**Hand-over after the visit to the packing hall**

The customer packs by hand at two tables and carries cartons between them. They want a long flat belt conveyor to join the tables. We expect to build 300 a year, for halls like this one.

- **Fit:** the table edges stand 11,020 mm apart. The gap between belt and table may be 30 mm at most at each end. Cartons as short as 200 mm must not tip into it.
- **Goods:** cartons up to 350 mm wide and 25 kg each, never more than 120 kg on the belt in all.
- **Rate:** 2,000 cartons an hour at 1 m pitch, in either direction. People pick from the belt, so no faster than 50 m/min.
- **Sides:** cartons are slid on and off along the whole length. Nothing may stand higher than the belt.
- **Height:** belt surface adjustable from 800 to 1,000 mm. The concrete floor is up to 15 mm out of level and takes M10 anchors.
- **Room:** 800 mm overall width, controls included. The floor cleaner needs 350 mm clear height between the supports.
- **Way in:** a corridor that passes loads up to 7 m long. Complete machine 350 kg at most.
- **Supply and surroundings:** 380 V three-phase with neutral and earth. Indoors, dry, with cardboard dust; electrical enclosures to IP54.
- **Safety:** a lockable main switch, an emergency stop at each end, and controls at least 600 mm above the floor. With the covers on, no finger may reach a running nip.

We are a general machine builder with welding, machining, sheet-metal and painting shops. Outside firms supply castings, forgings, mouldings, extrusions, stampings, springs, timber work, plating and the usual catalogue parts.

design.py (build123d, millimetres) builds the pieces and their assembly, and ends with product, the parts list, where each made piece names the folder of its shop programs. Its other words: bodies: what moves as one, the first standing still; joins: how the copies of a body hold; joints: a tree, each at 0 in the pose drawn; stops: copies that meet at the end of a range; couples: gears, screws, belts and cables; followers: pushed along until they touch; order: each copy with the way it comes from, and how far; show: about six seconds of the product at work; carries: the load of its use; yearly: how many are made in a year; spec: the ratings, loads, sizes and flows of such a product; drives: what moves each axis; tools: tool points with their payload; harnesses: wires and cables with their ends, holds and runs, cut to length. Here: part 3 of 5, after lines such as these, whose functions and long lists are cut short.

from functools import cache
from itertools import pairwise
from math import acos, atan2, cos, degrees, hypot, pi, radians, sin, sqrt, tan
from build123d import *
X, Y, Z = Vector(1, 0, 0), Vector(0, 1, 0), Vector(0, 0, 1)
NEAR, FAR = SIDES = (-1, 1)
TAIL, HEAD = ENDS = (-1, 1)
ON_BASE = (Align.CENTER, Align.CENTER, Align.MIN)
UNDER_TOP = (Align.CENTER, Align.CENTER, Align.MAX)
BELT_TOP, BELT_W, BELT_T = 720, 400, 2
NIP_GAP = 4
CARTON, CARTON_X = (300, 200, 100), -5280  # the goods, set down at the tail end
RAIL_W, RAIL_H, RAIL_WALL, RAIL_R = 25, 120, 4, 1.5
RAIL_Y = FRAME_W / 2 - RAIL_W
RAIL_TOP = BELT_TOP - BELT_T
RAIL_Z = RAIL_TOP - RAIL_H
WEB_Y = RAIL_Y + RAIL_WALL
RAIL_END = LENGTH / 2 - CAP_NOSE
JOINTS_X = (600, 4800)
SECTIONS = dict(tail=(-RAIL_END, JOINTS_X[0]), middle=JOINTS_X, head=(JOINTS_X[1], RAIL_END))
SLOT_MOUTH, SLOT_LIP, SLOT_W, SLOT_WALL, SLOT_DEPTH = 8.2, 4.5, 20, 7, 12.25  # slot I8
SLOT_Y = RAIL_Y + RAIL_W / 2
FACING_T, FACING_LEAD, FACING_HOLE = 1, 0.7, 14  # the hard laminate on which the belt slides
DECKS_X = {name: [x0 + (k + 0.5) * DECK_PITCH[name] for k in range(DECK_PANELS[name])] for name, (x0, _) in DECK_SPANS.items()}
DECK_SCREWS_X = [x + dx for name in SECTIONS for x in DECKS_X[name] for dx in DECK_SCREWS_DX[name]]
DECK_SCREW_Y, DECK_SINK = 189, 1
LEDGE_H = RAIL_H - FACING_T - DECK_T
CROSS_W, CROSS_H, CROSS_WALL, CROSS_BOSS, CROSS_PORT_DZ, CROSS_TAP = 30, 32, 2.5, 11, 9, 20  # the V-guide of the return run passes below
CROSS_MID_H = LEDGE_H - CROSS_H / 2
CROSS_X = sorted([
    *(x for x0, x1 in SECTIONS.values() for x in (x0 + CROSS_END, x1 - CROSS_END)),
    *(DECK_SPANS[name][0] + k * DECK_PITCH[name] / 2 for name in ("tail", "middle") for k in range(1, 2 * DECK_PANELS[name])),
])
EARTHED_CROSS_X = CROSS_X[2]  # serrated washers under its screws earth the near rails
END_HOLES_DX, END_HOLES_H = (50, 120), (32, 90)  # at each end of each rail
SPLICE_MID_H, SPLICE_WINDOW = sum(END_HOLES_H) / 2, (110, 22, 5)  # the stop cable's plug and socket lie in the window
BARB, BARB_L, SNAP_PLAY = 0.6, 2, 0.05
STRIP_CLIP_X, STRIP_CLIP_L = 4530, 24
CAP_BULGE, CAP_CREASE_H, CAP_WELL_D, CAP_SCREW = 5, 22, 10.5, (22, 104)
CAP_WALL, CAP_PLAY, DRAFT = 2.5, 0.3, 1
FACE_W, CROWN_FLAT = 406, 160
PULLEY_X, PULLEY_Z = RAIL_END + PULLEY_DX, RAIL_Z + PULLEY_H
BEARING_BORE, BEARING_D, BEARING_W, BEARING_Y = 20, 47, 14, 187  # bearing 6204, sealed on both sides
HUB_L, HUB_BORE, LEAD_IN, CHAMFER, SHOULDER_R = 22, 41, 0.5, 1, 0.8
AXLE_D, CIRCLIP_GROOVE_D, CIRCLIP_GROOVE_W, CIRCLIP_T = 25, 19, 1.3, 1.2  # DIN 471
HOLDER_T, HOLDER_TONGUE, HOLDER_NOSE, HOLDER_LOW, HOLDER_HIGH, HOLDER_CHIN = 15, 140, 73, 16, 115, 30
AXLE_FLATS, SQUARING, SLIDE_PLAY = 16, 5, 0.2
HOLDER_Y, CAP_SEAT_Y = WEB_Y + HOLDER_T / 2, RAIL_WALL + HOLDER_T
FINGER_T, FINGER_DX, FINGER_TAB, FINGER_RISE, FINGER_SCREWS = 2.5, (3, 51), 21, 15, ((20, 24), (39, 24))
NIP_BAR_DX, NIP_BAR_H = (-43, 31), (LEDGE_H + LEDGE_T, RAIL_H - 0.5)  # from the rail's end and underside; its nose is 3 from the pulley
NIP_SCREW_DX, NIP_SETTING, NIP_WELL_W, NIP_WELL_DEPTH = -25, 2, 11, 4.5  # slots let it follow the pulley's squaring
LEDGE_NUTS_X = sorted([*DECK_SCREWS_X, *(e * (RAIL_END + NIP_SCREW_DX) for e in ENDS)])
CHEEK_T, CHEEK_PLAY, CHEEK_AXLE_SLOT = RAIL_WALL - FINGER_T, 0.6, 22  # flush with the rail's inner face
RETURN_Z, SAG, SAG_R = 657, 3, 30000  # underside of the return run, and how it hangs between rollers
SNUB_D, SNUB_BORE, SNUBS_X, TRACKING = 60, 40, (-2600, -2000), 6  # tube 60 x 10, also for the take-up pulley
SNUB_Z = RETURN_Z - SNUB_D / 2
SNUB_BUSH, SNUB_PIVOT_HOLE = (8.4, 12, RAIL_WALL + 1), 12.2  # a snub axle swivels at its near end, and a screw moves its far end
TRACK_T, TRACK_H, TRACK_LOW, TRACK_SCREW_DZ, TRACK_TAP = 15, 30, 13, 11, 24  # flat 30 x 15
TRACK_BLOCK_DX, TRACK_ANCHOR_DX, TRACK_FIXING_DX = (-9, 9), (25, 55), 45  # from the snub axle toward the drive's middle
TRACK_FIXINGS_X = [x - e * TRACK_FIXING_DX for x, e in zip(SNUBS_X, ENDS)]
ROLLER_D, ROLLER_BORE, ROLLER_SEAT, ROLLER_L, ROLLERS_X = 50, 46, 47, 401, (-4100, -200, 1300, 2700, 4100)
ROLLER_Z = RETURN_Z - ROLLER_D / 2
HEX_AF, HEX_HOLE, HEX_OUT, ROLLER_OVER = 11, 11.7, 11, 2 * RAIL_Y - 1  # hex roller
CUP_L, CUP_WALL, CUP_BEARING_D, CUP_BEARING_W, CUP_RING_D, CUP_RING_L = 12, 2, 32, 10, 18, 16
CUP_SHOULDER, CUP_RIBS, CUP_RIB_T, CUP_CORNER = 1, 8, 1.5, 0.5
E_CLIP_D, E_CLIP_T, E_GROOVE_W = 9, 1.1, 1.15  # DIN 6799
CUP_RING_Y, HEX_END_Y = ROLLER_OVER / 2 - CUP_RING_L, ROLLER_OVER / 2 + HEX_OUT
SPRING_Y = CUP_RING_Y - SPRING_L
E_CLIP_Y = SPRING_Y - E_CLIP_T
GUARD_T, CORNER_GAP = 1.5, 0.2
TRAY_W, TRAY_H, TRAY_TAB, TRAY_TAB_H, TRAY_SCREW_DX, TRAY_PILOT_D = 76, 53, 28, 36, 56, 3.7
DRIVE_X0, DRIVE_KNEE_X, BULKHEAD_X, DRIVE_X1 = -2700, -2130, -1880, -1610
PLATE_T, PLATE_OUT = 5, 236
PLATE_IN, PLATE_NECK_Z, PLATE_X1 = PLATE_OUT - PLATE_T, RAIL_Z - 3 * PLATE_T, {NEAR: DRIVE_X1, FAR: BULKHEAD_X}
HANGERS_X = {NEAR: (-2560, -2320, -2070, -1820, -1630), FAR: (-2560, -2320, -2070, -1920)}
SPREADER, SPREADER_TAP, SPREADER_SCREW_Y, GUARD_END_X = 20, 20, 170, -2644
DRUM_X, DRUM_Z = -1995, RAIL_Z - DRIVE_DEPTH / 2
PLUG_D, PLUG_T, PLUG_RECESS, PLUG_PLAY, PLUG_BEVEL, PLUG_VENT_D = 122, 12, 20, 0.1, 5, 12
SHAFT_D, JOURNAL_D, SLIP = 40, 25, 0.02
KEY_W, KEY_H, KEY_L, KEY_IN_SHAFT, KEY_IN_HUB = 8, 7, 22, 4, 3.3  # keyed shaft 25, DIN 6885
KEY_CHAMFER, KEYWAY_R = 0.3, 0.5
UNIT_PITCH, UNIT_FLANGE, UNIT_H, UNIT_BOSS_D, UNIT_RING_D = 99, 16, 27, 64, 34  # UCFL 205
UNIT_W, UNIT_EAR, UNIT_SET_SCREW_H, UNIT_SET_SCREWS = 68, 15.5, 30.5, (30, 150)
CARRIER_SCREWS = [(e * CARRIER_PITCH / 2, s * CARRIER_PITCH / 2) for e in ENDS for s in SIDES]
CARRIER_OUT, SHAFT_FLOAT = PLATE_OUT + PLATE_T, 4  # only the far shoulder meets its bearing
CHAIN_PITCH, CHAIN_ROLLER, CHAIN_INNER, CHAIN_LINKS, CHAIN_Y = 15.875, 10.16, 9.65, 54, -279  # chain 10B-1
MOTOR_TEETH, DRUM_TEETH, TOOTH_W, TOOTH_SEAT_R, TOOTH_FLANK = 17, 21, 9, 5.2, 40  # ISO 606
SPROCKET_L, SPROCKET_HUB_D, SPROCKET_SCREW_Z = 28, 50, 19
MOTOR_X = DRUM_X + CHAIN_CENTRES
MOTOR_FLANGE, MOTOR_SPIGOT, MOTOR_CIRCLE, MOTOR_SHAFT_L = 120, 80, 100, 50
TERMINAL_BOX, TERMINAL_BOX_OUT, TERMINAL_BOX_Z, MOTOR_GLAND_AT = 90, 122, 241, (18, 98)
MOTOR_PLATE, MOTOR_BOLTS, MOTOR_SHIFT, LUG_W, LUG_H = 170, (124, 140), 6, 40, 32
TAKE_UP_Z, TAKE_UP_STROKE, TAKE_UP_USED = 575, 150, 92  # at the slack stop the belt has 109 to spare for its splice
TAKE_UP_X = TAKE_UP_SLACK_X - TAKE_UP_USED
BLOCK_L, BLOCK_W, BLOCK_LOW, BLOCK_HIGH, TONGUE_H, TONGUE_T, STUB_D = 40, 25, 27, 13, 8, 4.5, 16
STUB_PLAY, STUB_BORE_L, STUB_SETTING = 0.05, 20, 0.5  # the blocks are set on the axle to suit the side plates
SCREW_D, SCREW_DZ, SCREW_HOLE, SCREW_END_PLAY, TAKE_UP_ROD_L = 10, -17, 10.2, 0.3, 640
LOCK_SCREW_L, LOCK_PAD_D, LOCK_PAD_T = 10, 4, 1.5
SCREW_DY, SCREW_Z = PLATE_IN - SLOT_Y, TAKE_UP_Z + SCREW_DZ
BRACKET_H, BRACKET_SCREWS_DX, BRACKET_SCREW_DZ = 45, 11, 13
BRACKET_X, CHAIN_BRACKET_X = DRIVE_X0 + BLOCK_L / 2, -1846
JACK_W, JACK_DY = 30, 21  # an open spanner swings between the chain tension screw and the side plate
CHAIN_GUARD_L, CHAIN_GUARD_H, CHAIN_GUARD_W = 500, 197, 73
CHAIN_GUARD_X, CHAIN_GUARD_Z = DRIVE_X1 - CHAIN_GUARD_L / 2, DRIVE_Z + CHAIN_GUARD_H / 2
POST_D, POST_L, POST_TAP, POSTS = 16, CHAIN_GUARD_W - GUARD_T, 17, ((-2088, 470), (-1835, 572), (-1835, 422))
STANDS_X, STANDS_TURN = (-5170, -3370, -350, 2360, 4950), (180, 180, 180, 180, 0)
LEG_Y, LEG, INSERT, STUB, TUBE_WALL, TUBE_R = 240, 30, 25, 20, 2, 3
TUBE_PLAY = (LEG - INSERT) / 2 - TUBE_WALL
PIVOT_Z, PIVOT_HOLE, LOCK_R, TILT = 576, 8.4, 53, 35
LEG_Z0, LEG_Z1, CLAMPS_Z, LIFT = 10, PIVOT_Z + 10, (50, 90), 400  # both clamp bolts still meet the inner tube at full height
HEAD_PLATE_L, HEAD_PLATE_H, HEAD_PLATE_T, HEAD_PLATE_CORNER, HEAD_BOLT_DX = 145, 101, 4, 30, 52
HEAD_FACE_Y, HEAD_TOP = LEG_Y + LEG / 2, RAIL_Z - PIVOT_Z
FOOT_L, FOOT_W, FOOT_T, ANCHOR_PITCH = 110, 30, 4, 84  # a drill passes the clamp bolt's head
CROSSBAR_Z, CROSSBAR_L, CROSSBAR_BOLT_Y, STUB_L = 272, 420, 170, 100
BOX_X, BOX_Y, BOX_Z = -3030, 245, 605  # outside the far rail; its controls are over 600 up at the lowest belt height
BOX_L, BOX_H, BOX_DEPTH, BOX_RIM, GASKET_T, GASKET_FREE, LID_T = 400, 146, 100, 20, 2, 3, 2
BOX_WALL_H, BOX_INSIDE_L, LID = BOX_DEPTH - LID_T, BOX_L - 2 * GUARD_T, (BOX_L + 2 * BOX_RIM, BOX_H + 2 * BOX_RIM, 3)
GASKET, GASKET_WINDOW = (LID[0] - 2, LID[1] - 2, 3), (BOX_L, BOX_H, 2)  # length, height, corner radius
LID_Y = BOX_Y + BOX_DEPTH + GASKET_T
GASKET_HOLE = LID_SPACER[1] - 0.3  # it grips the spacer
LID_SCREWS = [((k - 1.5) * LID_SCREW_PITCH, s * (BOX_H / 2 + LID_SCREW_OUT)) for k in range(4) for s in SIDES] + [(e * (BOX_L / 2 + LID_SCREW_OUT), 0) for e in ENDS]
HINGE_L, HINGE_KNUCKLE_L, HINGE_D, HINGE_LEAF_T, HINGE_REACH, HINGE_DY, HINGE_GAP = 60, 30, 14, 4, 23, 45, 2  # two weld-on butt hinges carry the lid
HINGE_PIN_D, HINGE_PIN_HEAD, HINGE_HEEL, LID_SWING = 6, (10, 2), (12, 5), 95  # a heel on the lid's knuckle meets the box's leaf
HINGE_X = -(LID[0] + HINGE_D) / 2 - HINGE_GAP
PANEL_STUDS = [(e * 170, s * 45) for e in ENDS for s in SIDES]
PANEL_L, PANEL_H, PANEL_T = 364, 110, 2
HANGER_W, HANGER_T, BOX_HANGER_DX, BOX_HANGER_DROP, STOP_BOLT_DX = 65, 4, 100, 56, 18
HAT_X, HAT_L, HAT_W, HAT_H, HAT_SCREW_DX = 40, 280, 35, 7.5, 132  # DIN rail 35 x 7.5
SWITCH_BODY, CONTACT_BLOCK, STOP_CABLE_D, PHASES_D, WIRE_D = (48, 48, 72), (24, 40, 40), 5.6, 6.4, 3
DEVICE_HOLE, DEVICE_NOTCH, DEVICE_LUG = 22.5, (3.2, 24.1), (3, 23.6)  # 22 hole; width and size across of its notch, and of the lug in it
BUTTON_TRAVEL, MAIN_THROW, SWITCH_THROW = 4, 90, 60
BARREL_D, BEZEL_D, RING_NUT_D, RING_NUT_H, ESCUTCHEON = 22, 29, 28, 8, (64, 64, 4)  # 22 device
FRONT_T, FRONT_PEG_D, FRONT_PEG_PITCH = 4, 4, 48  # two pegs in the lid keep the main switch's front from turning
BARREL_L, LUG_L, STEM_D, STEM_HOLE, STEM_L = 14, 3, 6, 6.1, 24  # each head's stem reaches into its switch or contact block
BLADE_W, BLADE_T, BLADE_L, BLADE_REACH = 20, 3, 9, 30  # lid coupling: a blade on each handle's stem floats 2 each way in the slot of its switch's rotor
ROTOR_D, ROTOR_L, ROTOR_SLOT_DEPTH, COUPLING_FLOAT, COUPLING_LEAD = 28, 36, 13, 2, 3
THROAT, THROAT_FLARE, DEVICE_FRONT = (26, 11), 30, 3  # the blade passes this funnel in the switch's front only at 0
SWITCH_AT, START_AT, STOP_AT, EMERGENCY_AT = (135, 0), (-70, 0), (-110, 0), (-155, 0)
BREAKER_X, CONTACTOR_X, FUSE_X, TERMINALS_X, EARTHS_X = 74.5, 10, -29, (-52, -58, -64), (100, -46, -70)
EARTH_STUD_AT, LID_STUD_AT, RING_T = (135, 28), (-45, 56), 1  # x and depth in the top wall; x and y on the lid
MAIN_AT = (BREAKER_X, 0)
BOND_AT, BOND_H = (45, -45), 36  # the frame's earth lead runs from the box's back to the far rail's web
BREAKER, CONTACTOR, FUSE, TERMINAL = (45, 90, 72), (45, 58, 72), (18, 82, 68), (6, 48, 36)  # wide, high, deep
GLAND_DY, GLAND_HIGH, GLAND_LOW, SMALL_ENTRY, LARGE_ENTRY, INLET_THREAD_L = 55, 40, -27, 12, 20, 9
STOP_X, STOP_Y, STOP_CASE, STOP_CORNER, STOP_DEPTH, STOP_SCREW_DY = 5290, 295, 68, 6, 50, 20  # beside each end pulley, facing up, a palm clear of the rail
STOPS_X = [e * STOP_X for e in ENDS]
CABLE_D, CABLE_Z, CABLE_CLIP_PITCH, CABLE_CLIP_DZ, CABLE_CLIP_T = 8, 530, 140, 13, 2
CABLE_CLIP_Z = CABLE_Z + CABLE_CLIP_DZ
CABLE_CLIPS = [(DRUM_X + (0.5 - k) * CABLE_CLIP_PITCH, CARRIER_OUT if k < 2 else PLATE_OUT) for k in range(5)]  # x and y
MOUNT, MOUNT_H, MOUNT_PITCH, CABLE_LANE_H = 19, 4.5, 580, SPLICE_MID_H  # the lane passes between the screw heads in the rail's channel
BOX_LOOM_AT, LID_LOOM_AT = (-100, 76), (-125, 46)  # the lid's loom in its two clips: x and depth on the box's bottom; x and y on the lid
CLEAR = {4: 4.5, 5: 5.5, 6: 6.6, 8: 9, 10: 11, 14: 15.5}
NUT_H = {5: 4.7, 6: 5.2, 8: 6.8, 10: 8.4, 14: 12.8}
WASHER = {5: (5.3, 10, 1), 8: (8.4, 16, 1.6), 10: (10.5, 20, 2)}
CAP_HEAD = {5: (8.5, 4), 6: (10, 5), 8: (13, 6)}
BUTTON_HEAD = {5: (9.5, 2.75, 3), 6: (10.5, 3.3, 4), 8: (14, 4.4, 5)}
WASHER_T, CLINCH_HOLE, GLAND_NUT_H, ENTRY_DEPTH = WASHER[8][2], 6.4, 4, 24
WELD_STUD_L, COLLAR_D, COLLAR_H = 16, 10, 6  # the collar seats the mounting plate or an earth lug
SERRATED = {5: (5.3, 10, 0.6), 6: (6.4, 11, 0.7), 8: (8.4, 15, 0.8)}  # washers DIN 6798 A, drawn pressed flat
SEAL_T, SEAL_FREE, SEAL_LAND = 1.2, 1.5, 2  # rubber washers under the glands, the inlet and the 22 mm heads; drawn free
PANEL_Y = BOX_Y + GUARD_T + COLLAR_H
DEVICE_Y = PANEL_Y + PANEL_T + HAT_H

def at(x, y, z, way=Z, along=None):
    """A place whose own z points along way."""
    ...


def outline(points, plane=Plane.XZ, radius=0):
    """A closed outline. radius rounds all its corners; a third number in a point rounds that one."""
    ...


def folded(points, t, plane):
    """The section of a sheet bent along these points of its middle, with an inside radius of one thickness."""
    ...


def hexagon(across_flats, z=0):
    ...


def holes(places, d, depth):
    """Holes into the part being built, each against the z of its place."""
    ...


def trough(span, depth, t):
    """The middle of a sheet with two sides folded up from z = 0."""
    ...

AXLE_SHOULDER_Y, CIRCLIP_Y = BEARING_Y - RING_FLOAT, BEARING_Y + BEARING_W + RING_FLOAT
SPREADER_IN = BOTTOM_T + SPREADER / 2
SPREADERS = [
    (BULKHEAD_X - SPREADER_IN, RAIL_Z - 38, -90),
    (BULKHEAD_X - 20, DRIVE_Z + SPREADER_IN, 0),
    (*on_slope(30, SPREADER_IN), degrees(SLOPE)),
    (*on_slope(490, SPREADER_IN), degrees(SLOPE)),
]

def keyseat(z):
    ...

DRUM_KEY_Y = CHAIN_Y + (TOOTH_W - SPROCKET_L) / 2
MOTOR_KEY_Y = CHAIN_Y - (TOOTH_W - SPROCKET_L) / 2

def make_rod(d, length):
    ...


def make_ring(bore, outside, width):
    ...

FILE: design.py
@cache
def make_cap_screw(d, length):
    head, key = CAP_HEAD[d]
    with BuildPart() as part:
        Cylinder(head / 2, d, align=ON_BASE)
        chamfer(part.edges().sort_by(Axis.Z)[-1], d / 10)
        add(make_rod(d, length))
        extrude(hexagon(key, d), -0.55 * d, mode=Mode.SUBTRACT)
    return part.part


@cache
def make_button_screw(d, length, head=None):
    across, height, key = head or BUTTON_HEAD[d]
    with BuildPart() as part:
        with BuildSketch(Plane.XZ):
            with BuildLine():
                Polyline((0.65 * key, height), (0, height), (0, 0), (across / 2, 0), (across / 2, 0.15 * height))
                RadiusArc((0.65 * key, height), (across / 2, 0.15 * height), across / 2)
            make_face()
        revolve(axis=Axis.Z)
        add(make_rod(d, length))
        extrude(hexagon(key, height), -0.6 * height, mode=Mode.SUBTRACT)
    return part.part


@cache
def make_countersunk_screw(d, length):
    with BuildPart() as part:
        Cone(d / 2, 1.12 * d, 0.62 * d, align=UNDER_TOP)
        add(make_rod(d, length))
        extrude(hexagon(0.6 * d), -0.44 * d, mode=Mode.SUBTRACT)
    return part.part


@cache
def make_set_screw(d, length):
    with BuildPart() as part:
        add(make_rod(d, length))
        extrude(hexagon(d / 2), -0.4 * d, mode=Mode.SUBTRACT)
    return part.part


@cache
def make_soft_tipped_screw():
    with BuildPart() as part:
        add(make_set_screw(6, LOCK_SCREW_L))
        with Locations((0, 0, -LOCK_SCREW_L)):
            Cylinder(LOCK_PAD_D / 2, LOCK_PAD_T, align=UNDER_TOP)
    return part.part


@cache
def make_slot_nut():
    """Slot nut I8; its z = 0 is the rail's underside."""
    half = [(3.9, SLOT_LIP - 2), (3.9, SLOT_LIP), (6.9, SLOT_LIP), (6.9, 7), (4.5, 10)]
    with BuildPart() as part:
        extrude(outline([*half, *((-y, z) for y, z in reversed(half))], Plane.YZ), 11, both=True)
        Hole(4)
    return part.part


@cache
def make_circlip():
    with BuildPart() as part:
        add(make_ring(CIRCLIP_GROOVE_D, 25, CIRCLIP_T))
        Box(25, 2, CIRCLIP_T, align=(Align.MIN, Align.CENTER, Align.MIN), mode=Mode.SUBTRACT)
    return part.part


@cache
def make_e_clip():
    with BuildPart() as part:
        add(make_ring(E_CLIP_D, 18.5, E_CLIP_T))
        Box(18.5, 7.6, E_CLIP_T, align=(Align.MIN, Align.CENTER, Align.MIN), mode=Mode.SUBTRACT)
    return part.part


@cache
def make_hex_bore_ring():
    with BuildPart() as part:
        Cylinder(CUP_RING_D / 2, CUP_RING_L, align=ON_BASE)
        extrude(hexagon(HEX_AF + 0.1), CUP_RING_L, mode=Mode.SUBTRACT)
    return part.part


@cache
def make_cup_ring():
    with BuildPart() as part:
        add(make_ring(CUP_RING_D + 0.2, CUP_BEARING_D, CUP_BEARING_W))
        chamfer(part.edges().filter_by(GeomType.CIRCLE).sort_by(SortBy.RADIUS)[-2:], CUP_CORNER)
    return part.part


@cache
def make_key():
    with BuildPart() as part:
        extrude(keyseat(0), KEY_H)
        chamfer(part.faces().filter_by(Axis.X).edges(), KEY_CHAMFER)
    return part.part


# ================================================================ starter box and emergency stops
def on_box_end(end, height):
    return at(end * BOX_L / 2, height, GLAND_DY, X * end)


def make_starter_box():
    """Back, top and bottom in one; the ends and the rim are welded on all round."""
    with BuildPart() as part:
        extrude(folded(trough(BOX_H, BOX_WALL_H, GUARD_T), GUARD_T, Plane.YZ), BOX_INSIDE_L / 2, both=True)
    return part.part


@cache
def make_box_end():
    """Its x runs up, and its y from the box's back toward the lid."""
    with BuildPart() as part:
        with BuildSketch() as sketch:
            Rectangle(BOX_H, BOX_WALL_H, align=(Align.CENTER, Align.MIN))
            fillet(sketch.vertices().group_by(Axis.Y)[0], 2 * GUARD_T)
            for height, d in ((GLAND_HIGH, SMALL_ENTRY), (GLAND_LOW, LARGE_ENTRY)):
                with Locations((height, GLAND_DY)):
                    Circle((d + 0.5) / 2, mode=Mode.SUBTRACT)
        extrude(amount=GUARD_T)
    return part.part


def make_box_rim():
    """An unbroken face for the gasket."""
    with BuildPart() as part:
        with BuildSketch():
            RectangleRounded(*LID)
            RectangleRounded(BOX_INSIDE_L, BOX_H - 2 * GUARD_T, 2, mode=Mode.SUBTRACT)
            with Locations(*LID_SCREWS):
                Circle(CLINCH_HOLE / 2, mode=Mode.SUBTRACT)
        extrude(amount=LID_T)
    return part.part


def keyed_round(d, width, across):
    """A 22 hole with its notch, or a head's barrel with its lug."""
    with BuildSketch() as sketch:
        Circle(d / 2)
        Rectangle(width, across - d / 2, align=(Align.CENTER, Align.MIN))
    return sketch.sketch


def make_box_lid():
    with BuildPart() as part:
        with BuildSketch():
            RectangleRounded(*LID)
            with Locations(*LID_SCREWS):
                Circle(CLEAR[5] / 2, mode=Mode.SUBTRACT)
            with Locations(MAIN_AT, SWITCH_AT, START_AT, STOP_AT, EMERGENCY_AT):
                add(keyed_round(DEVICE_HOLE, *DEVICE_NOTCH), mode=Mode.SUBTRACT)
            with Locations(MAIN_AT), GridLocations(FRONT_PEG_PITCH, 0, 2, 1):
                Circle(CLEAR[FRONT_PEG_D] / 2, mode=Mode.SUBTRACT)
        extrude(amount=LID_T)
    return part.part


def hinge_leaf(side, spans, bore):
    """A leaf along +x, on this side of the pin, with a knuckle over each span of z."""
    r = HINGE_D / 2
    with BuildPart() as part:
        with Locations((r + SLIDE_PLAY, side * (r - HINGE_LEAF_T / 2))):
            Box(HINGE_REACH - r - SLIDE_PLAY, HINGE_LEAF_T, HINGE_L, align=(Align.MIN, Align.CENTER, Align.CENTER))
        for z0, z1 in spans:
            with BuildSketch(Plane.XY.offset(z0)):
                Circle(r)
                with Locations((r, side * (r - HINGE_LEAF_T / 2))):
                    Rectangle(HINGE_D, HINGE_LEAF_T)
            extrude(amount=z1 - z0)
        Hole(bore / 2)
    return part.part


@cache
def make_box_hinge():
    return hinge_leaf(-1, [(e * HINGE_KNUCKLE_L / 2, e * HINGE_L / 2) for e in ENDS], HINGE_PIN_D)


@cache
def make_lid_hinge():
    r, (reach, t), low, high = HINGE_D / 2, HINGE_HEEL, -HINGE_KNUCKLE_L / 2 + SLIDE_PLAY, HINGE_KNUCKLE_L / 2
    leaf, root = hinge_leaf(1, [(low, high)], HINGE_PIN_D + SLIDE_PLAY), HINGE_PIN_D / 2 + 1
    heel = outline([(root, -root), (-root, -root), (-root, -r - t, t), (reach, -r - t), (reach, -r), (root, -r)], Plane.XY.offset(low))
    with BuildPart() as part:
        add(leaf)
        extrude(Rot(0, 0, -LID_SWING) * heel, high - low, dir=Z)
    return part.part


@cache
def make_hinge_pin():
    with BuildPart() as part:
        Cylinder(HINGE_PIN_HEAD[0] / 2, HINGE_PIN_HEAD[1], align=ON_BASE)
        add(make_rod(HINGE_PIN_D, HINGE_L))
    return part.part


def make_lid_gasket():
    """Drawn free; the lid squeezes it by a third."""
    with BuildPart() as part:
        with BuildSketch():
            RectangleRounded(*GASKET)
            RectangleRounded(*GASKET_WINDOW, mode=Mode.SUBTRACT)
            with Locations(*LID_SCREWS):
                Circle(GASKET_HOLE / 2, mode=Mode.SUBTRACT)
        extrude(amount=GASKET_FREE)
    return part.part


def make_mounting_plate():
    with BuildPart() as part:
        with BuildSketch():
            RectangleRounded(PANEL_L, PANEL_H, 4)
            with Locations(*PANEL_STUDS):
                Circle(CLEAR[5] / 2, mode=Mode.SUBTRACT)
            with Locations(*((HAT_X + e * HAT_SCREW_DX, 0) for e in ENDS)):
                Circle(CLINCH_HOLE / 2, mode=Mode.SUBTRACT)
        extrude(amount=PANEL_T)
    return part.part


def box_hanger_section():
    y, z = BOX_Y - SLOT_Y - HANGER_T / 2, -HANGER_T / 2
    return [(-RAIL_W / 2, z), (y, z), (y, -BOX_HANGER_DROP)]


@cache
def make_box_hanger():
    """Its origin is the far rail's slot; its leg is welded to the box's back."""
    with BuildPart() as part:
        extrude(folded(box_hanger_section(), HANGER_T, Plane.YZ), HANGER_W / 2, both=True)
        holes([at(0, 0, 0)], CLEAR[8], HANGER_T)
    return part.part


@cache
def make_stop_hanger():
    """A shelf under the far rail; its origin is below that rail's slot."""
    with BuildPart() as part:
        with BuildSketch():
            with Locations((0, RAIL_Y - SLOT_Y)):
                RectangleRounded(STOP_CASE, STOP_Y + STOP_CASE / 2 - RAIL_Y, STOP_CORNER, align=(Align.CENTER, Align.MIN))
            with GridLocations(2 * STOP_BOLT_DX, 0, 2, 1):
                Circle(CLEAR[8] / 2, mode=Mode.SUBTRACT)
            with Locations((0, STOP_Y - SLOT_Y)), GridLocations(0, 2 * STOP_SCREW_DY, 1, 2):
                Circle(CLEAR[5] / 2, mode=Mode.SUBTRACT)
        extrude(amount=HANGER_T)
    return part.part


def make_top_hat_rail():
    half = [(HAT_W / 2, HAT_H), (HAT_W / 2, HAT_H - 1), (13.5, HAT_H - 1), (13.5, 0)]
    with BuildPart() as part:
        extrude(outline([*half, *((-y, z) for y, z in reversed(half)), (-12.5, HAT_H), (-12.5, 1), (12.5, 1), (12.5, HAT_H)], Plane.YZ), HAT_L / 2, both=True)
        holes([at(e * HAT_SCREW_DX, 0, 1) for e in ENDS], CLEAR[5], 1)
    return part.part


@cache
def make_rail_device(width, height, depth, poles):
    """A breaker, contactor, terminal or end bracket that hooks over the top-hat rail, with a screw for each pole above and below."""
    shoulder = 0.8 * depth
    with BuildPart() as part:
        with Locations((0, 0, -4)):
            Box(width, height, shoulder + 4, align=ON_BASE)
        Box(width, height / 2, depth, align=ON_BASE)
        Box(width, HAT_W + 0.1, 1.05, align=UNDER_TOP, mode=Mode.SUBTRACT)
        Box(width, HAT_W - 2 * BARB, 4, align=UNDER_TOP, mode=Mode.SUBTRACT)
        holes([at((k - (poles - 1) / 2) * width / poles, s * (height / 2 - 7), shoulder) for k in range(poles) for s in SIDES], 4.5, 4)
    return part.part


def coupled_device(size):
    """A three-pole switch that stays on the rail when the lid opens; behind the funnel in its front is the room for its rotor."""
    front = size[2] - DEVICE_FRONT
    with BuildPart() as part:
        add(make_rail_device(*size, 3))
        with BuildSketch(Plane.XY.offset(front)):
            Rectangle(*THROAT)
        extrude(amount=DEVICE_FRONT, taper=-THROAT_FLARE, mode=Mode.SUBTRACT)
        holes([at(0, 0, front)], ROTOR_D + 0.1, ROTOR_L + 0.2)
    return part.part


def coupling_rotor(size):
    """The handle's blade turns it past the middle of a step, and the switch's own detent snaps it home."""
    top, half = size[2] - DEVICE_FRONT - 0.1, BLADE_T / 2 + COUPLING_FLOAT
    flank = [(half + COUPLING_LEAD, top), (half, top - COUPLING_LEAD), (half, top - ROTOR_SLOT_DEPTH)]
    with BuildPart() as part:
        with Locations((0, 0, top)):
            Cylinder(ROTOR_D / 2, ROTOR_L, align=UNDER_TOP)
        extrude(outline([*flank, *((-y, z) for y, z in reversed(flank))], Plane.YZ), ROTOR_D / 2, both=True, mode=Mode.SUBTRACT)
        holes([at(0, 0, top)], STEM_D + 2 * COUPLING_FLOAT, ROTOR_SLOT_DEPTH)
    return part.part


def make_motor_breaker():
    """It is also the main switch, with one OFF and one ON; the handle on the lid works it, and resets it after an overload."""
    with BuildPart() as part:
        add(coupled_device(BREAKER))
        with Locations((-13, 14, BREAKER[2])):
            Cylinder(4, 1.5, align=ON_BASE)  # current setting
    return part.part


def make_motor_breaker_rotor():
    return coupling_rotor(BREAKER)


def make_control_breaker():
    with BuildPart() as part:
        add(make_rail_device(*FUSE, 1))
        with Locations((0, 4, FUSE[2])):
            Box(14, 6, 7, align=ON_BASE)  # toggle
    return part.part


@cache
def bezel():
    with BuildPart() as part:
        Cylinder(BEZEL_D / 2, 11, align=ON_BASE)
        holes([at(0, 0, 11)], 20.1, 6 + BUTTON_TRAVEL)
    return part.part


@cache
def make_button_head():
    with BuildPart() as part:
        add([bezel(), make_rod(BARREL_D, BARREL_L)])
        extrude(keyed_round(BARREL_D, *DEVICE_LUG), -LUG_L)
        Hole(STEM_HOLE / 2)
    return part.part


def stem(root):
    return [(0, -STEM_L), (STEM_D / 2 - LEAD_IN, -STEM_L), (STEM_D / 2, LEAD_IN - STEM_L), (STEM_D / 2, root), (10, root)]


@cache
def make_button_cap(mushroom=False):
    crown = [(10, 11 + BUTTON_TRAVEL), (20, 11 + BUTTON_TRAVEL), (20, 22), (15, 26), (0, 27)] if mushroom else [(10, 11), (9, 12), (0, 12)]
    with BuildPart() as part:
        revolve(outline([*stem(5), *crown]), Axis.Z)
    return part.part


@cache
def make_contact_block(width, height, depth):
    """With the ring nut that draws its 22 mm head against the lid."""
    with BuildPart() as part:
        Cylinder(RING_NUT_D / 2, BARREL_L, align=UNDER_TOP)
        with Locations((0, 0, -BARREL_L)):
            Box(width, height, depth - BARREL_L, align=UNDER_TOP)
        holes([at(0, 0, 0)], BARREL_D, BARREL_L)
        holes([at(0, 0, 0)], STEM_HOLE, STEM_L + BUTTON_TRAVEL)
    return part.part


def make_direction_switch():
    return coupled_device(SWITCH_BODY)


def make_direction_switch_rotor():
    return coupling_rotor(SWITCH_BODY)


@cache
def coupling_blade():
    """Away from 0 it lies behind its switch's front, and holds the lid shut."""
    with BuildPart() as part:
        with Locations((0, 0, -BLADE_REACH)):
            Box(BLADE_W, BLADE_T, BLADE_L, align=ON_BASE)
        chamfer(part.edges().group_by(Axis.Z)[0], CHAMFER)
    return part.part


def make_direction_knob():
    with BuildPart() as part:
        revolve(outline([*stem(1), (10, 11), (13, 11), (13, 14), (0, 14)]), Axis.Z)
        with BuildSketch(Plane.XY.offset(14)):
            SlotOverall(34, 8, rotation=90)
        extrude(amount=14)
        add(coupling_blade())
    return part.part


@cache
def make_panel_seal():
    with BuildPart() as part:
        Cylinder(BEZEL_D / 2, SEAL_FREE, align=ON_BASE)
        extrude(keyed_round(BARREL_D, *DEVICE_LUG), SEAL_FREE, mode=Mode.SUBTRACT)
    return part.part


def make_main_switch_head():
    with BuildPart() as part:
        with BuildSketch():
            RectangleRounded(*ESCUTCHEON)
            Circle(BARREL_D / 2, mode=Mode.SUBTRACT)
        extrude(amount=FRONT_T)
        add(make_button_head())
        with GridLocations(FRONT_PEG_PITCH, 0, 2, 1):
            Cylinder(FRONT_PEG_D / 2, 2 * LUG_L, align=UNDER_TOP)
    return part.part


def make_main_switch_seal():
    with BuildPart() as part:
        with BuildSketch():
            RectangleRounded(*ESCUTCHEON)
            add(keyed_round(BARREL_D, *DEVICE_LUG), mode=Mode.SUBTRACT)
            with GridLocations(FRONT_PEG_PITCH, 0, 2, 1):
                Circle(FRONT_PEG_D / 2, mode=Mode.SUBTRACT)
        extrude(amount=SEAL_FREE)
    return part.part


def make_main_switch_handle():
    with BuildPart() as part:
        revolve(outline([*stem(1), (10, 11), (24, 11), (24, 17), (0, 17)]), Axis.Z)
        with BuildSketch(Plane.XY.offset(17)):
            SlotOverall(46, 12, rotation=90)
        extrude(amount=14)
        holes([at(6, 10, 24, X)], 7, 12)  # for a padlock
        add(coupling_blade())
    return part.part


@cache
def make_stop_station():
    with BuildPart() as part:
        with BuildSketch():
            RectangleRounded(STOP_CASE, STOP_CASE, STOP_CORNER)
        extrude(amount=-STOP_DEPTH)
        add(bezel())
        Hole(STEM_HOLE / 2, STEM_L + BUTTON_TRAVEL + 1)
        holes([at(0, s * STOP_SCREW_DY, -STOP_DEPTH, -Z) for s in SIDES], 5, 12)
        holes([at(STOP_CASE / 2, 0, -STOP_DEPTH / 2, X)], SMALL_ENTRY, ENTRY_DEPTH)
    return part.part


@cache
def make_gland(d, across_flats, height, cable):
    r = 0.56 * across_flats
    with BuildPart() as part:
        revolve(outline([(0, -8), (d / 2, -8), (d / 2, 0), (0.4 * across_flats, 3.5), (0.4 * across_flats, 5.5), (r, 5.5), (r, height - 6), (0.4 * across_flats, height), (0, height)]), Axis.Z)
        extrude(hexagon(across_flats), 3.5)
        Hole(cable / 2)
    return part.part


def make_supply_inlet():
    barrel = [(0, -INLET_THREAD_L), (LARGE_ENTRY / 2, -INLET_THREAD_L), (LARGE_ENTRY / 2, 0)]
    with BuildPart() as part:
        revolve(outline([*barrel, (11.5, 0), (11.5, 26), (10, 26), (10, 12), (0, 12)]), Axis.Z)
        extrude(hexagon(25), 4)
        with Locations((0, 0, 12)), PolarLocations(5.5, 5):
            Cylinder(1, 10, align=ON_BASE)
    return part.part


@cache
def make_clinch_nut():
    with BuildPart() as part:
        revolve(outline([(2.5, -0.9), (CLINCH_HOLE / 2, -0.9), (CLINCH_HOLE / 2, 0), (4.35, 0), (4.35, 2), (2.5, 2)]), Axis.Z)
    return part.part


@cache
def make_weld_stud():
    with BuildPart() as part:
        Cylinder(COLLAR_D / 2, COLLAR_H, align=ON_BASE)
        Cylinder(2.5, WELD_STUD_L, align=ON_BASE)
        chamfer(part.edges().sort_by(Axis.Z)[-1], 0.6)
    return part.part

@cache
def make_cable_clip():
    """A P-clip; its origin is under its screw, and the cable runs along x."""
    r = CABLE_D / 2 + 1
    with BuildPart() as part:
        with BuildSketch(Plane.YZ):
            with Locations((-CABLE_CLIP_DZ, 0)):
                Rectangle(CABLE_CLIP_DZ + 6, CABLE_CLIP_T, align=Align.MIN)
            with Locations((-CABLE_CLIP_DZ, r)):
                Circle(r)
                Circle(CABLE_D / 2, mode=Mode.SUBTRACT)
        extrude(amount=6, both=True)
        holes([at(0, 0, CABLE_CLIP_T)], CLEAR[5], CABLE_CLIP_T)
    return part.part


@cache
def make_tie_mount():
    """A sticky pad with a bridge for a cable tie; the cable runs along x."""
    with BuildPart() as part:
        Box(MOUNT, MOUNT, MOUNT_H / 3, align=ON_BASE)
        Box(9, 6, MOUNT_H, align=ON_BASE)
        with Locations((0, 0, MOUNT_H / 3)):
            Box(5, 6, MOUNT_H / 3, align=ON_BASE, mode=Mode.SUBTRACT)
    return part.part


# ================================================================ where each copy stands
def on_rail(x, side):
    """The far rail's inner face and underside at x, or the same place turned round for the near rail."""
    return at(x, side * RAIL_Y, RAIL_Z, Z, X * side)


def across(places, y, inward=False):
    """A near and a far place for each (x, z), y from the middle, facing outward or inward."""
    return [at(x, s * y, z, Y * (-s if inward else s)) for x, z in places for s in SIDES]


def each(frames, places):
    return [frame * place for frame in frames for place in places]


def raised(places, by):
    return each(places, [Pos(0, 0, by)])


MIDDLES = {name: (x0 + x1) / 2 for name, (x0, x1) in SECTIONS.items()}
END_FRAMES = [at(e * RAIL_END, 0, RAIL_Z, Z, X * e) for e in ENDS]
STAND_FRAMES = [Pos(x, 0, 0) * Rot(0, 0, turn) for x, turn in zip(STANDS_X, STANDS_TURN)]
LEG_FRAMES = [Pos(0, s * LEG_Y, 0) * frame for frame in STAND_FRAMES for s in SIDES]
PULLEYS = [(e * PULLEY_X, PULLEY_Z) for e in ENDS]
SNUBS = [(x, SNUB_Z) for x in SNUBS_X]
BACK_BENDS = [(TAKE_UP_X, TAKE_UP_Z), *SNUBS]
ROLLERS = [(x, ROLLER_Z) for x in ROLLERS_X]
PIVOTS = [(x, z) for x in STANDS_X for z in (PIVOT_Z, PIVOT_Z - LOCK_R)]
SQUARING_SEATS = [at(e * (RAIL_END + HOLDER_NOSE), s * HOLDER_Y, PULLEY_Z, X * e) for e in ENDS for s in SIDES]
TRACK_FRAMES = [at(x, WEB_Y + TRACK_T / 2, SNUB_Z, Z, X * -e) for x, e in zip(SNUBS_X, ENDS)]
SNUB_PIVOTS = [at(x, -RAIL_Y, z, -Y) for x, z in SNUBS]
CROSS_SEATS = {x: across([(x, RAIL_Z + CROSS_MID_H + e * CROSS_PORT_DZ) for e in ENDS], WEB_Y) for x in CROSS_X}
SPLICE_SEATS = across([(x + e * dx, RAIL_Z + h) for x in JOINTS_X for e in ENDS for dx in END_HOLES_DX for h in END_HOLES_H], RAIL_Y, inward=True)
HOLDER_SEATS = across([(e * (RAIL_END - dx), RAIL_Z + h) for e in ENDS for dx in END_HOLES_DX for h in END_HOLES_H], RAIL_Y, inward=True)
NIP_BAR_SEATS = each(END_FRAMES, [Pos(NIP_SCREW_DX, s * DECK_SCREW_Y, NIP_BAR_H[1] - NIP_WELL_DEPTH) for s in SIDES])
STAND_SEATS = [at(x + e * HEAD_BOLT_DX, s * SLOT_Y, RAIL_Z - HEAD_PLATE_T, -Z) for x in STANDS_X for s in SIDES for e in ENDS]
DRIVE_SEATS = [at(x, s * SLOT_Y, RAIL_Z - PLATE_T, -Z) for s in SIDES for x in HANGERS_X[s]]
SPREADER_FRAMES = [Pos(x, 0, z) * Rot(0, tilt, 0) for x, z, tilt in SPREADERS]
BRACKET_FRAMES = [*(at(BRACKET_X, s * PLATE_IN, SCREW_Z, Z, X * s) for s in SIDES), at(CHAIN_BRACKET_X, -PLATE_OUT, DRUM_Z)]
BLOCK_FRAMES = [at(TAKE_UP_X, s * PLATE_IN, TAKE_UP_Z, Z, X * s) for s in SIDES]
TAKE_UP_SEATS = [at(DRIVE_X0, s * SLOT_Y, SCREW_Z, -X) for s in SIDES]
UNIT_FRAMES = {s: at(DRUM_X, s * PLATE_OUT, DRUM_Z, -Y, X * -s) for s in SIDES}
MOTOR_FRAME = at(MOTOR_X, -PLATE_OUT, DRUM_Z, Y, Z)
MOTOR_PLATE_FRAME = at(MOTOR_X, -PLATE_OUT, DRUM_Z, -Y)
MOTOR_PLATE_SEATS = each([MOTOR_PLATE_FRAME], [Pos(e * MOTOR_BOLTS[0] / 2, s * MOTOR_BOLTS[1] / 2, PLATE_T) for e in ENDS for s in SIDES])
SPROCKET_FRAMES = [at(MOTOR_X, CHAIN_Y - TOOTH_W / 2, DRUM_Z, Y), at(DRUM_X, CHAIN_Y + TOOTH_W / 2, DRUM_Z, -Y, -X)]
CHAIN_SCREW_Y, LUG_X = -PLATE_OUT - JACK_DY, MOTOR_X - MOTOR_PLATE / 2 - 2.5 * PLATE_T
BOX_FRAME = at(BOX_X, BOX_Y, BOX_Z, Y, -X)
STOP_FRAMES = [at(x, STOP_Y, RAIL_Z + STOP_DEPTH, Z, X * -e) for x, e in zip(STOPS_X, ENDS)]
STOP_SEATS = each(STOP_FRAMES, [at(0, s * STOP_SCREW_DY, -STOP_DEPTH - HANGER_T, -Z) for s in SIDES])
HANGER_SEATS = [at(x + e * dx, SLOT_Y, RAIL_Z - HANGER_T, -Z) for x, dx in ((BOX_X, BOX_HANGER_DX), *((x, STOP_BOLT_DX) for x in STOPS_X)) for e in ENDS]
HAT_SCREWS = [(HAT_X + e * HAT_SCREW_DX, 0) for e in ENDS]
CABLE_CLIP_FRAMES = [at(x, y, CABLE_CLIP_Z, Y, -X) for x, y in CABLE_CLIPS]


def in_box(y, *spots, way=Z):
    """Places in the starter box, at the conveyor's y."""
    return each([BOX_FRAME], [at(*spot, y - BOX_Y, way) for spot in spots])


def behind(places):
    return each(places, [at(0, 0, -GUARD_T, -Z)])


EARTH_STUDS = [BOX_FRAME * at(EARTH_STUD_AT[0], BOX_H / 2 - GUARD_T, EARTH_STUD_AT[1], -Y), *in_box(LID_Y, LID_STUD_AT, way=-Z), *in_box(BOX_Y, BOND_AT, way=-Z)]
LOOM_STUDS = each([BOX_FRAME], [
    at(BOX_LOOM_AT[0], GUARD_T - BOX_H / 2, BOX_LOOM_AT[1] + CABLE_CLIP_DZ, Y, -X),
    at(LID_LOOM_AT[0], LID_LOOM_AT[1] + CABLE_CLIP_DZ, LID_Y - BOX_Y, -Z, -X),
])
HINGE_FRAMES = each([BOX_FRAME], [at(HINGE_X, s * HINGE_DY, BOX_DEPTH + GASKET_T / 2, -Y) for s in SIDES])
BOND_SEAT = at(BOX_X, RAIL_Y - SERRATED[5][2], RAIL_Z + BOND_H, -Y)
SMALL_ENTRIES = each([BOX_FRAME], [on_box_end(-e, GLAND_HIGH) for e in ENDS]) + each(STOP_FRAMES, [at(STOP_CASE / 2, 0, -STOP_DEPTH / 2, X)])
LARGE_ENTRIES = [BOX_FRAME * on_box_end(TAIL, GLAND_LOW), MOTOR_FRAME * Pos(*MOTOR_GLAND_AT, TERMINAL_BOX_Z + TERMINAL_BOX / 2)]
INLET_FRAME = BOX_FRAME * on_box_end(HEAD, GLAND_LOW)

PLACES = {
    # bed
    **{f"{name.title()} rail {word}": [at(x, side * RAIL_Y, RAIL_Z)] for name, x in MIDDLES.items() for side, word in ((NEAR, "near"), (FAR, "far"))},
    "Cross member": [at(x, 0, RAIL_Z + CROSS_MID_H) for x in CROSS_X],
    "Cross member washer": CROSS_SEATS[EARTHED_CROSS_X],
    "Cross member screw": [place for x, seats in CROSS_SEATS.items() for place in raised(seats, SERRATED[6][2] if x == EARTHED_CROSS_X else 0)],
    "Splice plate": across([(x, RAIL_Z + SPLICE_MID_H) for x in JOINTS_X], WEB_Y),
    "Splice washer": SPLICE_SEATS,
    "Splice bolt": raised(SPLICE_SEATS, SERRATED[8][2]),
    **{f"{name.title()} deck panel": [at(x, 0, RAIL_Z + LEDGE_H) for x in xs] for name, xs in DECKS_X.items()},
    **{f"{name.title()} deck facing": [at(x, 0, RAIL_TOP - FACING_T, Z, X * s) for x in xs for s in SIDES] for name, xs in DECKS_X.items()},
    "Deck screw": [at(x, s * DECK_SCREW_Y, RAIL_TOP - FACING_T - DECK_SINK) for x in DECK_SCREWS_X for s in SIDES],
    "Deck nut": [at(x, s * DECK_SCREW_Y, RAIL_Z + LEDGE_H, -Z) for x in LEDGE_NUTS_X for s in SIDES],
    "Slot nut": [at(p.position.X, p.position.Y, RAIL_Z) for p in (*STAND_SEATS, *DRIVE_SEATS, *HANGER_SEATS)],
    "Belt": [at(0, 0, 0)],
    "Carton": [at(CARTON_X, 0, BELT_TOP)],
    # strips, covers and caps
    **{f"{name.title()} strip{word}": [on_rail(x, side)] for name, x in MIDDLES.items() for side, word in ((NEAR, ""), (FAR, " far"))},
    "Joint cover": raised([on_rail(x, s) for x in JOINTS_X for s in SIDES], RAIL_H / 2),
    "Strip clip": raised([on_rail(STRIP_CLIP_X, FAR)], RAIL_H / 2),
    "End cap right": each(END_FRAMES, [Pos(0, RAIL_Y, 0)]),
    "End cap left": each(END_FRAMES, [Pos(0, -RAIL_Y, 0)]),
    "End cap screw": across([(e * (RAIL_END + CAP_SCREW[0]), RAIL_Z + CAP_SCREW[1]) for e in ENDS], WEB_Y + HOLDER_T + CAP_WALL),
    # pulleys and snub rollers
    "Pulley tube": [at(x, 0, z, Y) for x, z in PULLEYS],
    "Pulley hub": across(PULLEYS, FACE_W / 2 - HUB_L),
    "Snub tube": [at(x, 0, z, Y) for x, z in BACK_BENDS],
    "Idler bearing inner": across(PULLEYS + BACK_BENDS, BEARING_Y),
    "Idler bearing outer": across(PULLEYS + BACK_BENDS, BEARING_Y),
    "Circlip": across(PULLEYS + BACK_BENDS, CIRCLIP_Y),
    "End axle": [at(x, 0, z, Y) for x, z in PULLEYS],
    "Take-up axle": [at(TAKE_UP_X, 0, TAKE_UP_Z, Y)],
    "Snub axle": [at(x, 0, z, Y) for x, z in SNUBS],
    "Snub bush": SNUB_PIVOTS,
    "Snub washer": raised(SNUB_PIVOTS, SNUB_BUSH[2]),
    "Snub screw": raised(SNUB_PIVOTS, SNUB_BUSH[2] + WASHER_T),
    "Snub lock screw": [at(x, WEB_Y + TRACK_T, z, Y) for x, z in SNUBS],
    "Tracking block": TRACK_FRAMES,
    "Tracking screw": each(TRACK_FRAMES, [at(TRACK_BLOCK_DX[0], 0, TRACK_SCREW_DZ, -X)]),
    "Tracking nut": each(TRACK_FRAMES, [at(TRACK_BLOCK_DX[1] + SLIDE_PLAY, 0, TRACK_SCREW_DZ, X)]),
    "Tracking anchor": TRACK_FRAMES,
    "Tracking anchor screw": [at(x, RAIL_Y, SNUB_Z, -Y) for x in TRACK_FIXINGS_X],
    "Pulley holder": [at(e * RAIL_END, s * HOLDER_Y, RAIL_Z, Y * -e, X * e) for e in ENDS for s in SIDES],
    "Holder washer": HOLDER_SEATS,
    "Holder bolt": raised(HOLDER_SEATS, WASHER_T),
    "Squaring washer": SQUARING_SEATS,
    "Squaring screw": raised(SQUARING_SEATS, WASHER_T),
    "Nip bar": END_FRAMES,
    "Nip bar washer": NIP_BAR_SEATS,
    "Nip bar screw": raised(NIP_BAR_SEATS, WASHER[5][2]),
    "Finger guard": END_FRAMES,
    "Cap cheek": raised([at(e * RAIL_END, s * (RAIL_Y + CHEEK_T / 2), RAIL_Z, Y * -e, X * e) for e in ENDS for s in SIDES], -CHEEK_T / 2),
    "Finger guard screw": across([(e * (RAIL_END + x), RAIL_Z + h) for e in ENDS for x, h in FINGER_SCREWS], RAIL_Y, inward=True),
    # return rollers
    "Return tube": [at(x, 0, z, Y) for x, z in ROLLERS],
    "Return axle": [at(x, 0, z, Y) for x, z in ROLLERS],
    "Bearing cup": across(ROLLERS, ROLLER_L / 2),
    "Roller bearing inner": across(ROLLERS, CUP_RING_Y),
    "Roller bearing outer": across(ROLLERS, ROLLER_L / 2 - CUP_SHOULDER - CUP_BEARING_W),
    "Axle clip": across(ROLLERS, E_CLIP_Y),
    "Axle spring": across(ROLLERS, SPRING_Y),
    "Roller guard": [at(x, 0, RETURN_Z - NIP_GAP) for x in ROLLERS_X],
    "Roller guard screw": across([(x + e * TRAY_SCREW_DX, z) for x, z in ROLLERS for e in ENDS], RAIL_Y - GUARD_T, inward=True),
    # drive housing
    "Side plate near": [at(DRUM_X, -PLATE_IN, DRUM_Z)],
    "Side plate far": [at(DRUM_X, PLATE_IN, DRUM_Z)],
    "Drive washer": DRIVE_SEATS,
    "Drive bolt": raised(DRIVE_SEATS, WASHER_T),
    "Spreader": SPREADER_FRAMES,
    "Spreader screw": across([(x, z) for x, z, _ in SPREADERS], PLATE_OUT),
    "Bottom guard": [at(DRUM_X, 0, DRUM_Z)],
    "Bottom guard screw": each(SPREADER_FRAMES, [at(0, s * SPREADER_SCREW_Y, -SPREADER_IN, -Z) for s in SIDES]),
    "Guard post": [at(x, -PLATE_OUT, z, -Y) for x, z in POSTS],
    "Guard post screw": [at(x, -PLATE_IN, z, Y) for x, z in POSTS],
    "Chain guard": [at(CHAIN_GUARD_X, -PLATE_OUT - CHAIN_GUARD_W, CHAIN_GUARD_Z, Y)],
    "Chain guard screw": [at(x, -PLATE_OUT - CHAIN_GUARD_W, z, -Y) for x, z in POSTS],
    # drum
    "Drum shaft": [at(DRUM_X, 0, DRUM_Z, Y, -X)],
    "Drum tube": [at(DRUM_X, 0, DRUM_Z, Y)],
    "Drum plug": across([(DRUM_X, DRUM_Z)], FACE_W / 2 - PLUG_RECESS - PLUG_T),
    "Lagging": [at(DRUM_X, 0, DRUM_Z, Y)],
    "Near drum bearing": [UNIT_FRAMES[NEAR]],
    "Near drum bearing ring": [UNIT_FRAMES[NEAR]],
    "Far drum bearing": [UNIT_FRAMES[FAR]],
    "Far drum bearing ring": [UNIT_FRAMES[FAR]],
    "Bearing set screw": each(UNIT_FRAMES.values(), [Rot(0, 0, angle) * at((JOURNAL_D - SLIP) / 2 + 6, 0, UNIT_SET_SCREW_H, X) for angle in UNIT_SET_SCREWS]),
    "Bearing bolt": [at(DRUM_X + e * UNIT_PITCH / 2, s * y, DRUM_Z, Y * s) for s, y in ((NEAR, PLATE_OUT + UNIT_FLANGE), (FAR, CARRIER_OUT)) for e in ENDS],
    "Bearing nut": [at(DRUM_X + e * UNIT_PITCH / 2, s * y, DRUM_Z, Y * -s) for s, y in ((NEAR, PLATE_IN), (FAR, PLATE_OUT - UNIT_FLANGE)) for e in ENDS],
    "Bearing carrier": [at(DRUM_X, CARRIER_OUT, DRUM_Z, -Y)],
    "Carrier screw": [at(DRUM_X + x, CARRIER_OUT, DRUM_Z + z, Y) for x, z in CARRIER_SCREWS],
    # gearmotor and chain
    "Gearmotor": [MOTOR_FRAME],
    "Gearmotor shaft": [at(MOTOR_X, -PLATE_OUT, DRUM_Z, Y)],
    "Motor plate": [MOTOR_PLATE_FRAME],
    "Motor screw": each([MOTOR_PLATE_FRAME], [Rot(0, 0, 45 + 90 * k) * Pos(MOTOR_CIRCLE / 2, 0, PLATE_T) for k in range(4)]),
    "Motor plate washer": MOTOR_PLATE_SEATS,
    "Motor plate bolt": raised(MOTOR_PLATE_SEATS, WASHER_T),
    "Motor plate nut": each(MOTOR_PLATE_SEATS, [at(0, 0, -2 * PLATE_T, -Z)]),
    "Chain tension screw": [at(LUG_X - 80, CHAIN_SCREW_Y, DRUM_Z, -X)],
    "Chain tension nut": [at(CHAIN_BRACKET_X - BLOCK_L / 2, CHAIN_SCREW_Y, DRUM_Z, -X)],
    "Jacking block": BRACKET_FRAMES[2:],
    "Motor sprocket": SPROCKET_FRAMES[:1],
    "Drum sprocket": SPROCKET_FRAMES[1:],
    "Key": [at(MOTOR_X, MOTOR_KEY_Y, DRUM_Z, Y), at(DRUM_X, DRUM_KEY_Y, DRUM_Z, Y, -X)],
    "Sprocket set screw": each(SPROCKET_FRAMES, [at(JOURNAL_D / 2 - KEY_IN_SHAFT + KEY_H + 10, 0, SPROCKET_SCREW_Z, X)]),
    "Chain": [at(DRUM_X, CHAIN_Y, DRUM_Z, -Y)],
    # take-up
    "Take-up block": BLOCK_FRAMES,
    "Block set screw": each(BLOCK_FRAMES, [at((STUB_D - STUB_PLAY) / 2 + 10, -SCREW_DY, 0, X)]),
    "Screw bracket": BRACKET_FRAMES[:2],
    "Bracket screw": each(BRACKET_FRAMES, [at(e * BRACKET_SCREWS_DX, PLATE_T, BRACKET_SCREW_DZ, Y) for e in ENDS]),
    "Take-up screw": raised(TAKE_UP_SEATS, 20),
    "Take-up washer": TAKE_UP_SEATS,
    "Take-up head nut": raised(TAKE_UP_SEATS, WASHER[10][2]),
    "Take-up jam nut": raised(TAKE_UP_SEATS, WASHER[10][2] + NUT_H[10]),
    "Take-up lock nut": each(TAKE_UP_SEATS, [at(0, 0, -BLOCK_L - SCREW_END_PLAY, -Z)]),
    "Take-up clamp screw": [at(BRACKET_X, s * SLOT_Y, SCREW_Z - SCREW_D / 2 - LOCK_PAD_T - LOCK_SCREW_L, -Z) for s in SIDES],
    # stands: each clamp bolt pushes the inner tube against the far wall of the outer one
    "Leg": LEG_FRAMES,
    "Leg insert": each(LEG_FRAMES, [Pos(-TUBE_PLAY, 0, FOOT_T)]),
    "Foot": each(LEG_FRAMES, [Pos(-TUBE_PLAY, 0, 0)]),
    "Leg weld nut": each(LEG_FRAMES, [at(LEG / 2, 0, z, X, Y) for z in CLAMPS_Z]),
    "Leg clamp bolt": each(LEG_FRAMES, [at(INSERT / 2 - TUBE_PLAY + 16, 0, z, X) for z in CLAMPS_Z]),
    "Crossbar stub": across([(x, CROSSBAR_Z - TUBE_PLAY) for x in STANDS_X], LEG_Y - LEG / 2, inward=True),
    "Crossbar": [at(x, 0, CROSSBAR_Z, Y, Z) for x in STANDS_X],
    "Crossbar weld nut": [at(x, s * CROSSBAR_BOLT_Y, CROSSBAR_Z + INSERT / 2) for x in STANDS_X for s in SIDES],
    "Crossbar clamp bolt": [at(x, s * CROSSBAR_BOLT_Y, CROSSBAR_Z - TUBE_PLAY + STUB / 2 + 12) for x in STANDS_X for s in SIDES],
    "Head plate": [at(x, s * HEAD_FACE_Y, PIVOT_Z, Z, X * s) for x in STANDS_X for s in SIDES],
    "Leg spacer": across(PIVOTS, LEG_Y),
    "Pivot washer": across(PIVOTS, HEAD_FACE_Y + HEAD_PLATE_T),
    "Pivot bolt": across(PIVOTS, HEAD_FACE_Y + HEAD_PLATE_T + WASHER_T),
    "Pivot nut": across(PIVOTS, LEG_Y - LEG / 2, inward=True),
    "Stand washer": STAND_SEATS,
    "Stand bolt": raised(STAND_SEATS, WASHER_T),
    # starter box
    "Box hanger": [at(p.position.X, SLOT_Y, RAIL_Z) for p in HANGER_SEATS[:2]],
    "Hanger washer": HANGER_SEATS,
    "Hanger bolt": raised(HANGER_SEATS, WASHER_T),
    "Starter box": [BOX_FRAME],
    "Box end": each([BOX_FRAME], [at(x, 0, 0, X, Y) for x in (BOX_INSIDE_L / 2, -BOX_L / 2)]),
    "Box rim": in_box(BOX_Y + BOX_WALL_H, (0, 0)),
    "Box stud": in_box(BOX_Y + GUARD_T, *PANEL_STUDS),
    "Mounting plate": in_box(PANEL_Y, (0, 0)),
    "Mounting plate nut": in_box(PANEL_Y + PANEL_T, *PANEL_STUDS),
    "Plate clinch nut": in_box(PANEL_Y, *HAT_SCREWS, way=-Z),
    "Top-hat rail": in_box(PANEL_Y + PANEL_T, (HAT_X, 0)),
    "Top-hat screw": in_box(PANEL_Y + PANEL_T + 1, *HAT_SCREWS),
    "Motor breaker": in_box(DEVICE_Y, MAIN_AT),
    "Motor breaker rotor": in_box(DEVICE_Y, MAIN_AT),
    "Contactor": in_box(DEVICE_Y, (CONTACTOR_X, 0)),
    "Control breaker": in_box(DEVICE_Y, (FUSE_X, 0)),
    "Terminal": in_box(DEVICE_Y, *((x, 0) for x in TERMINALS_X)),
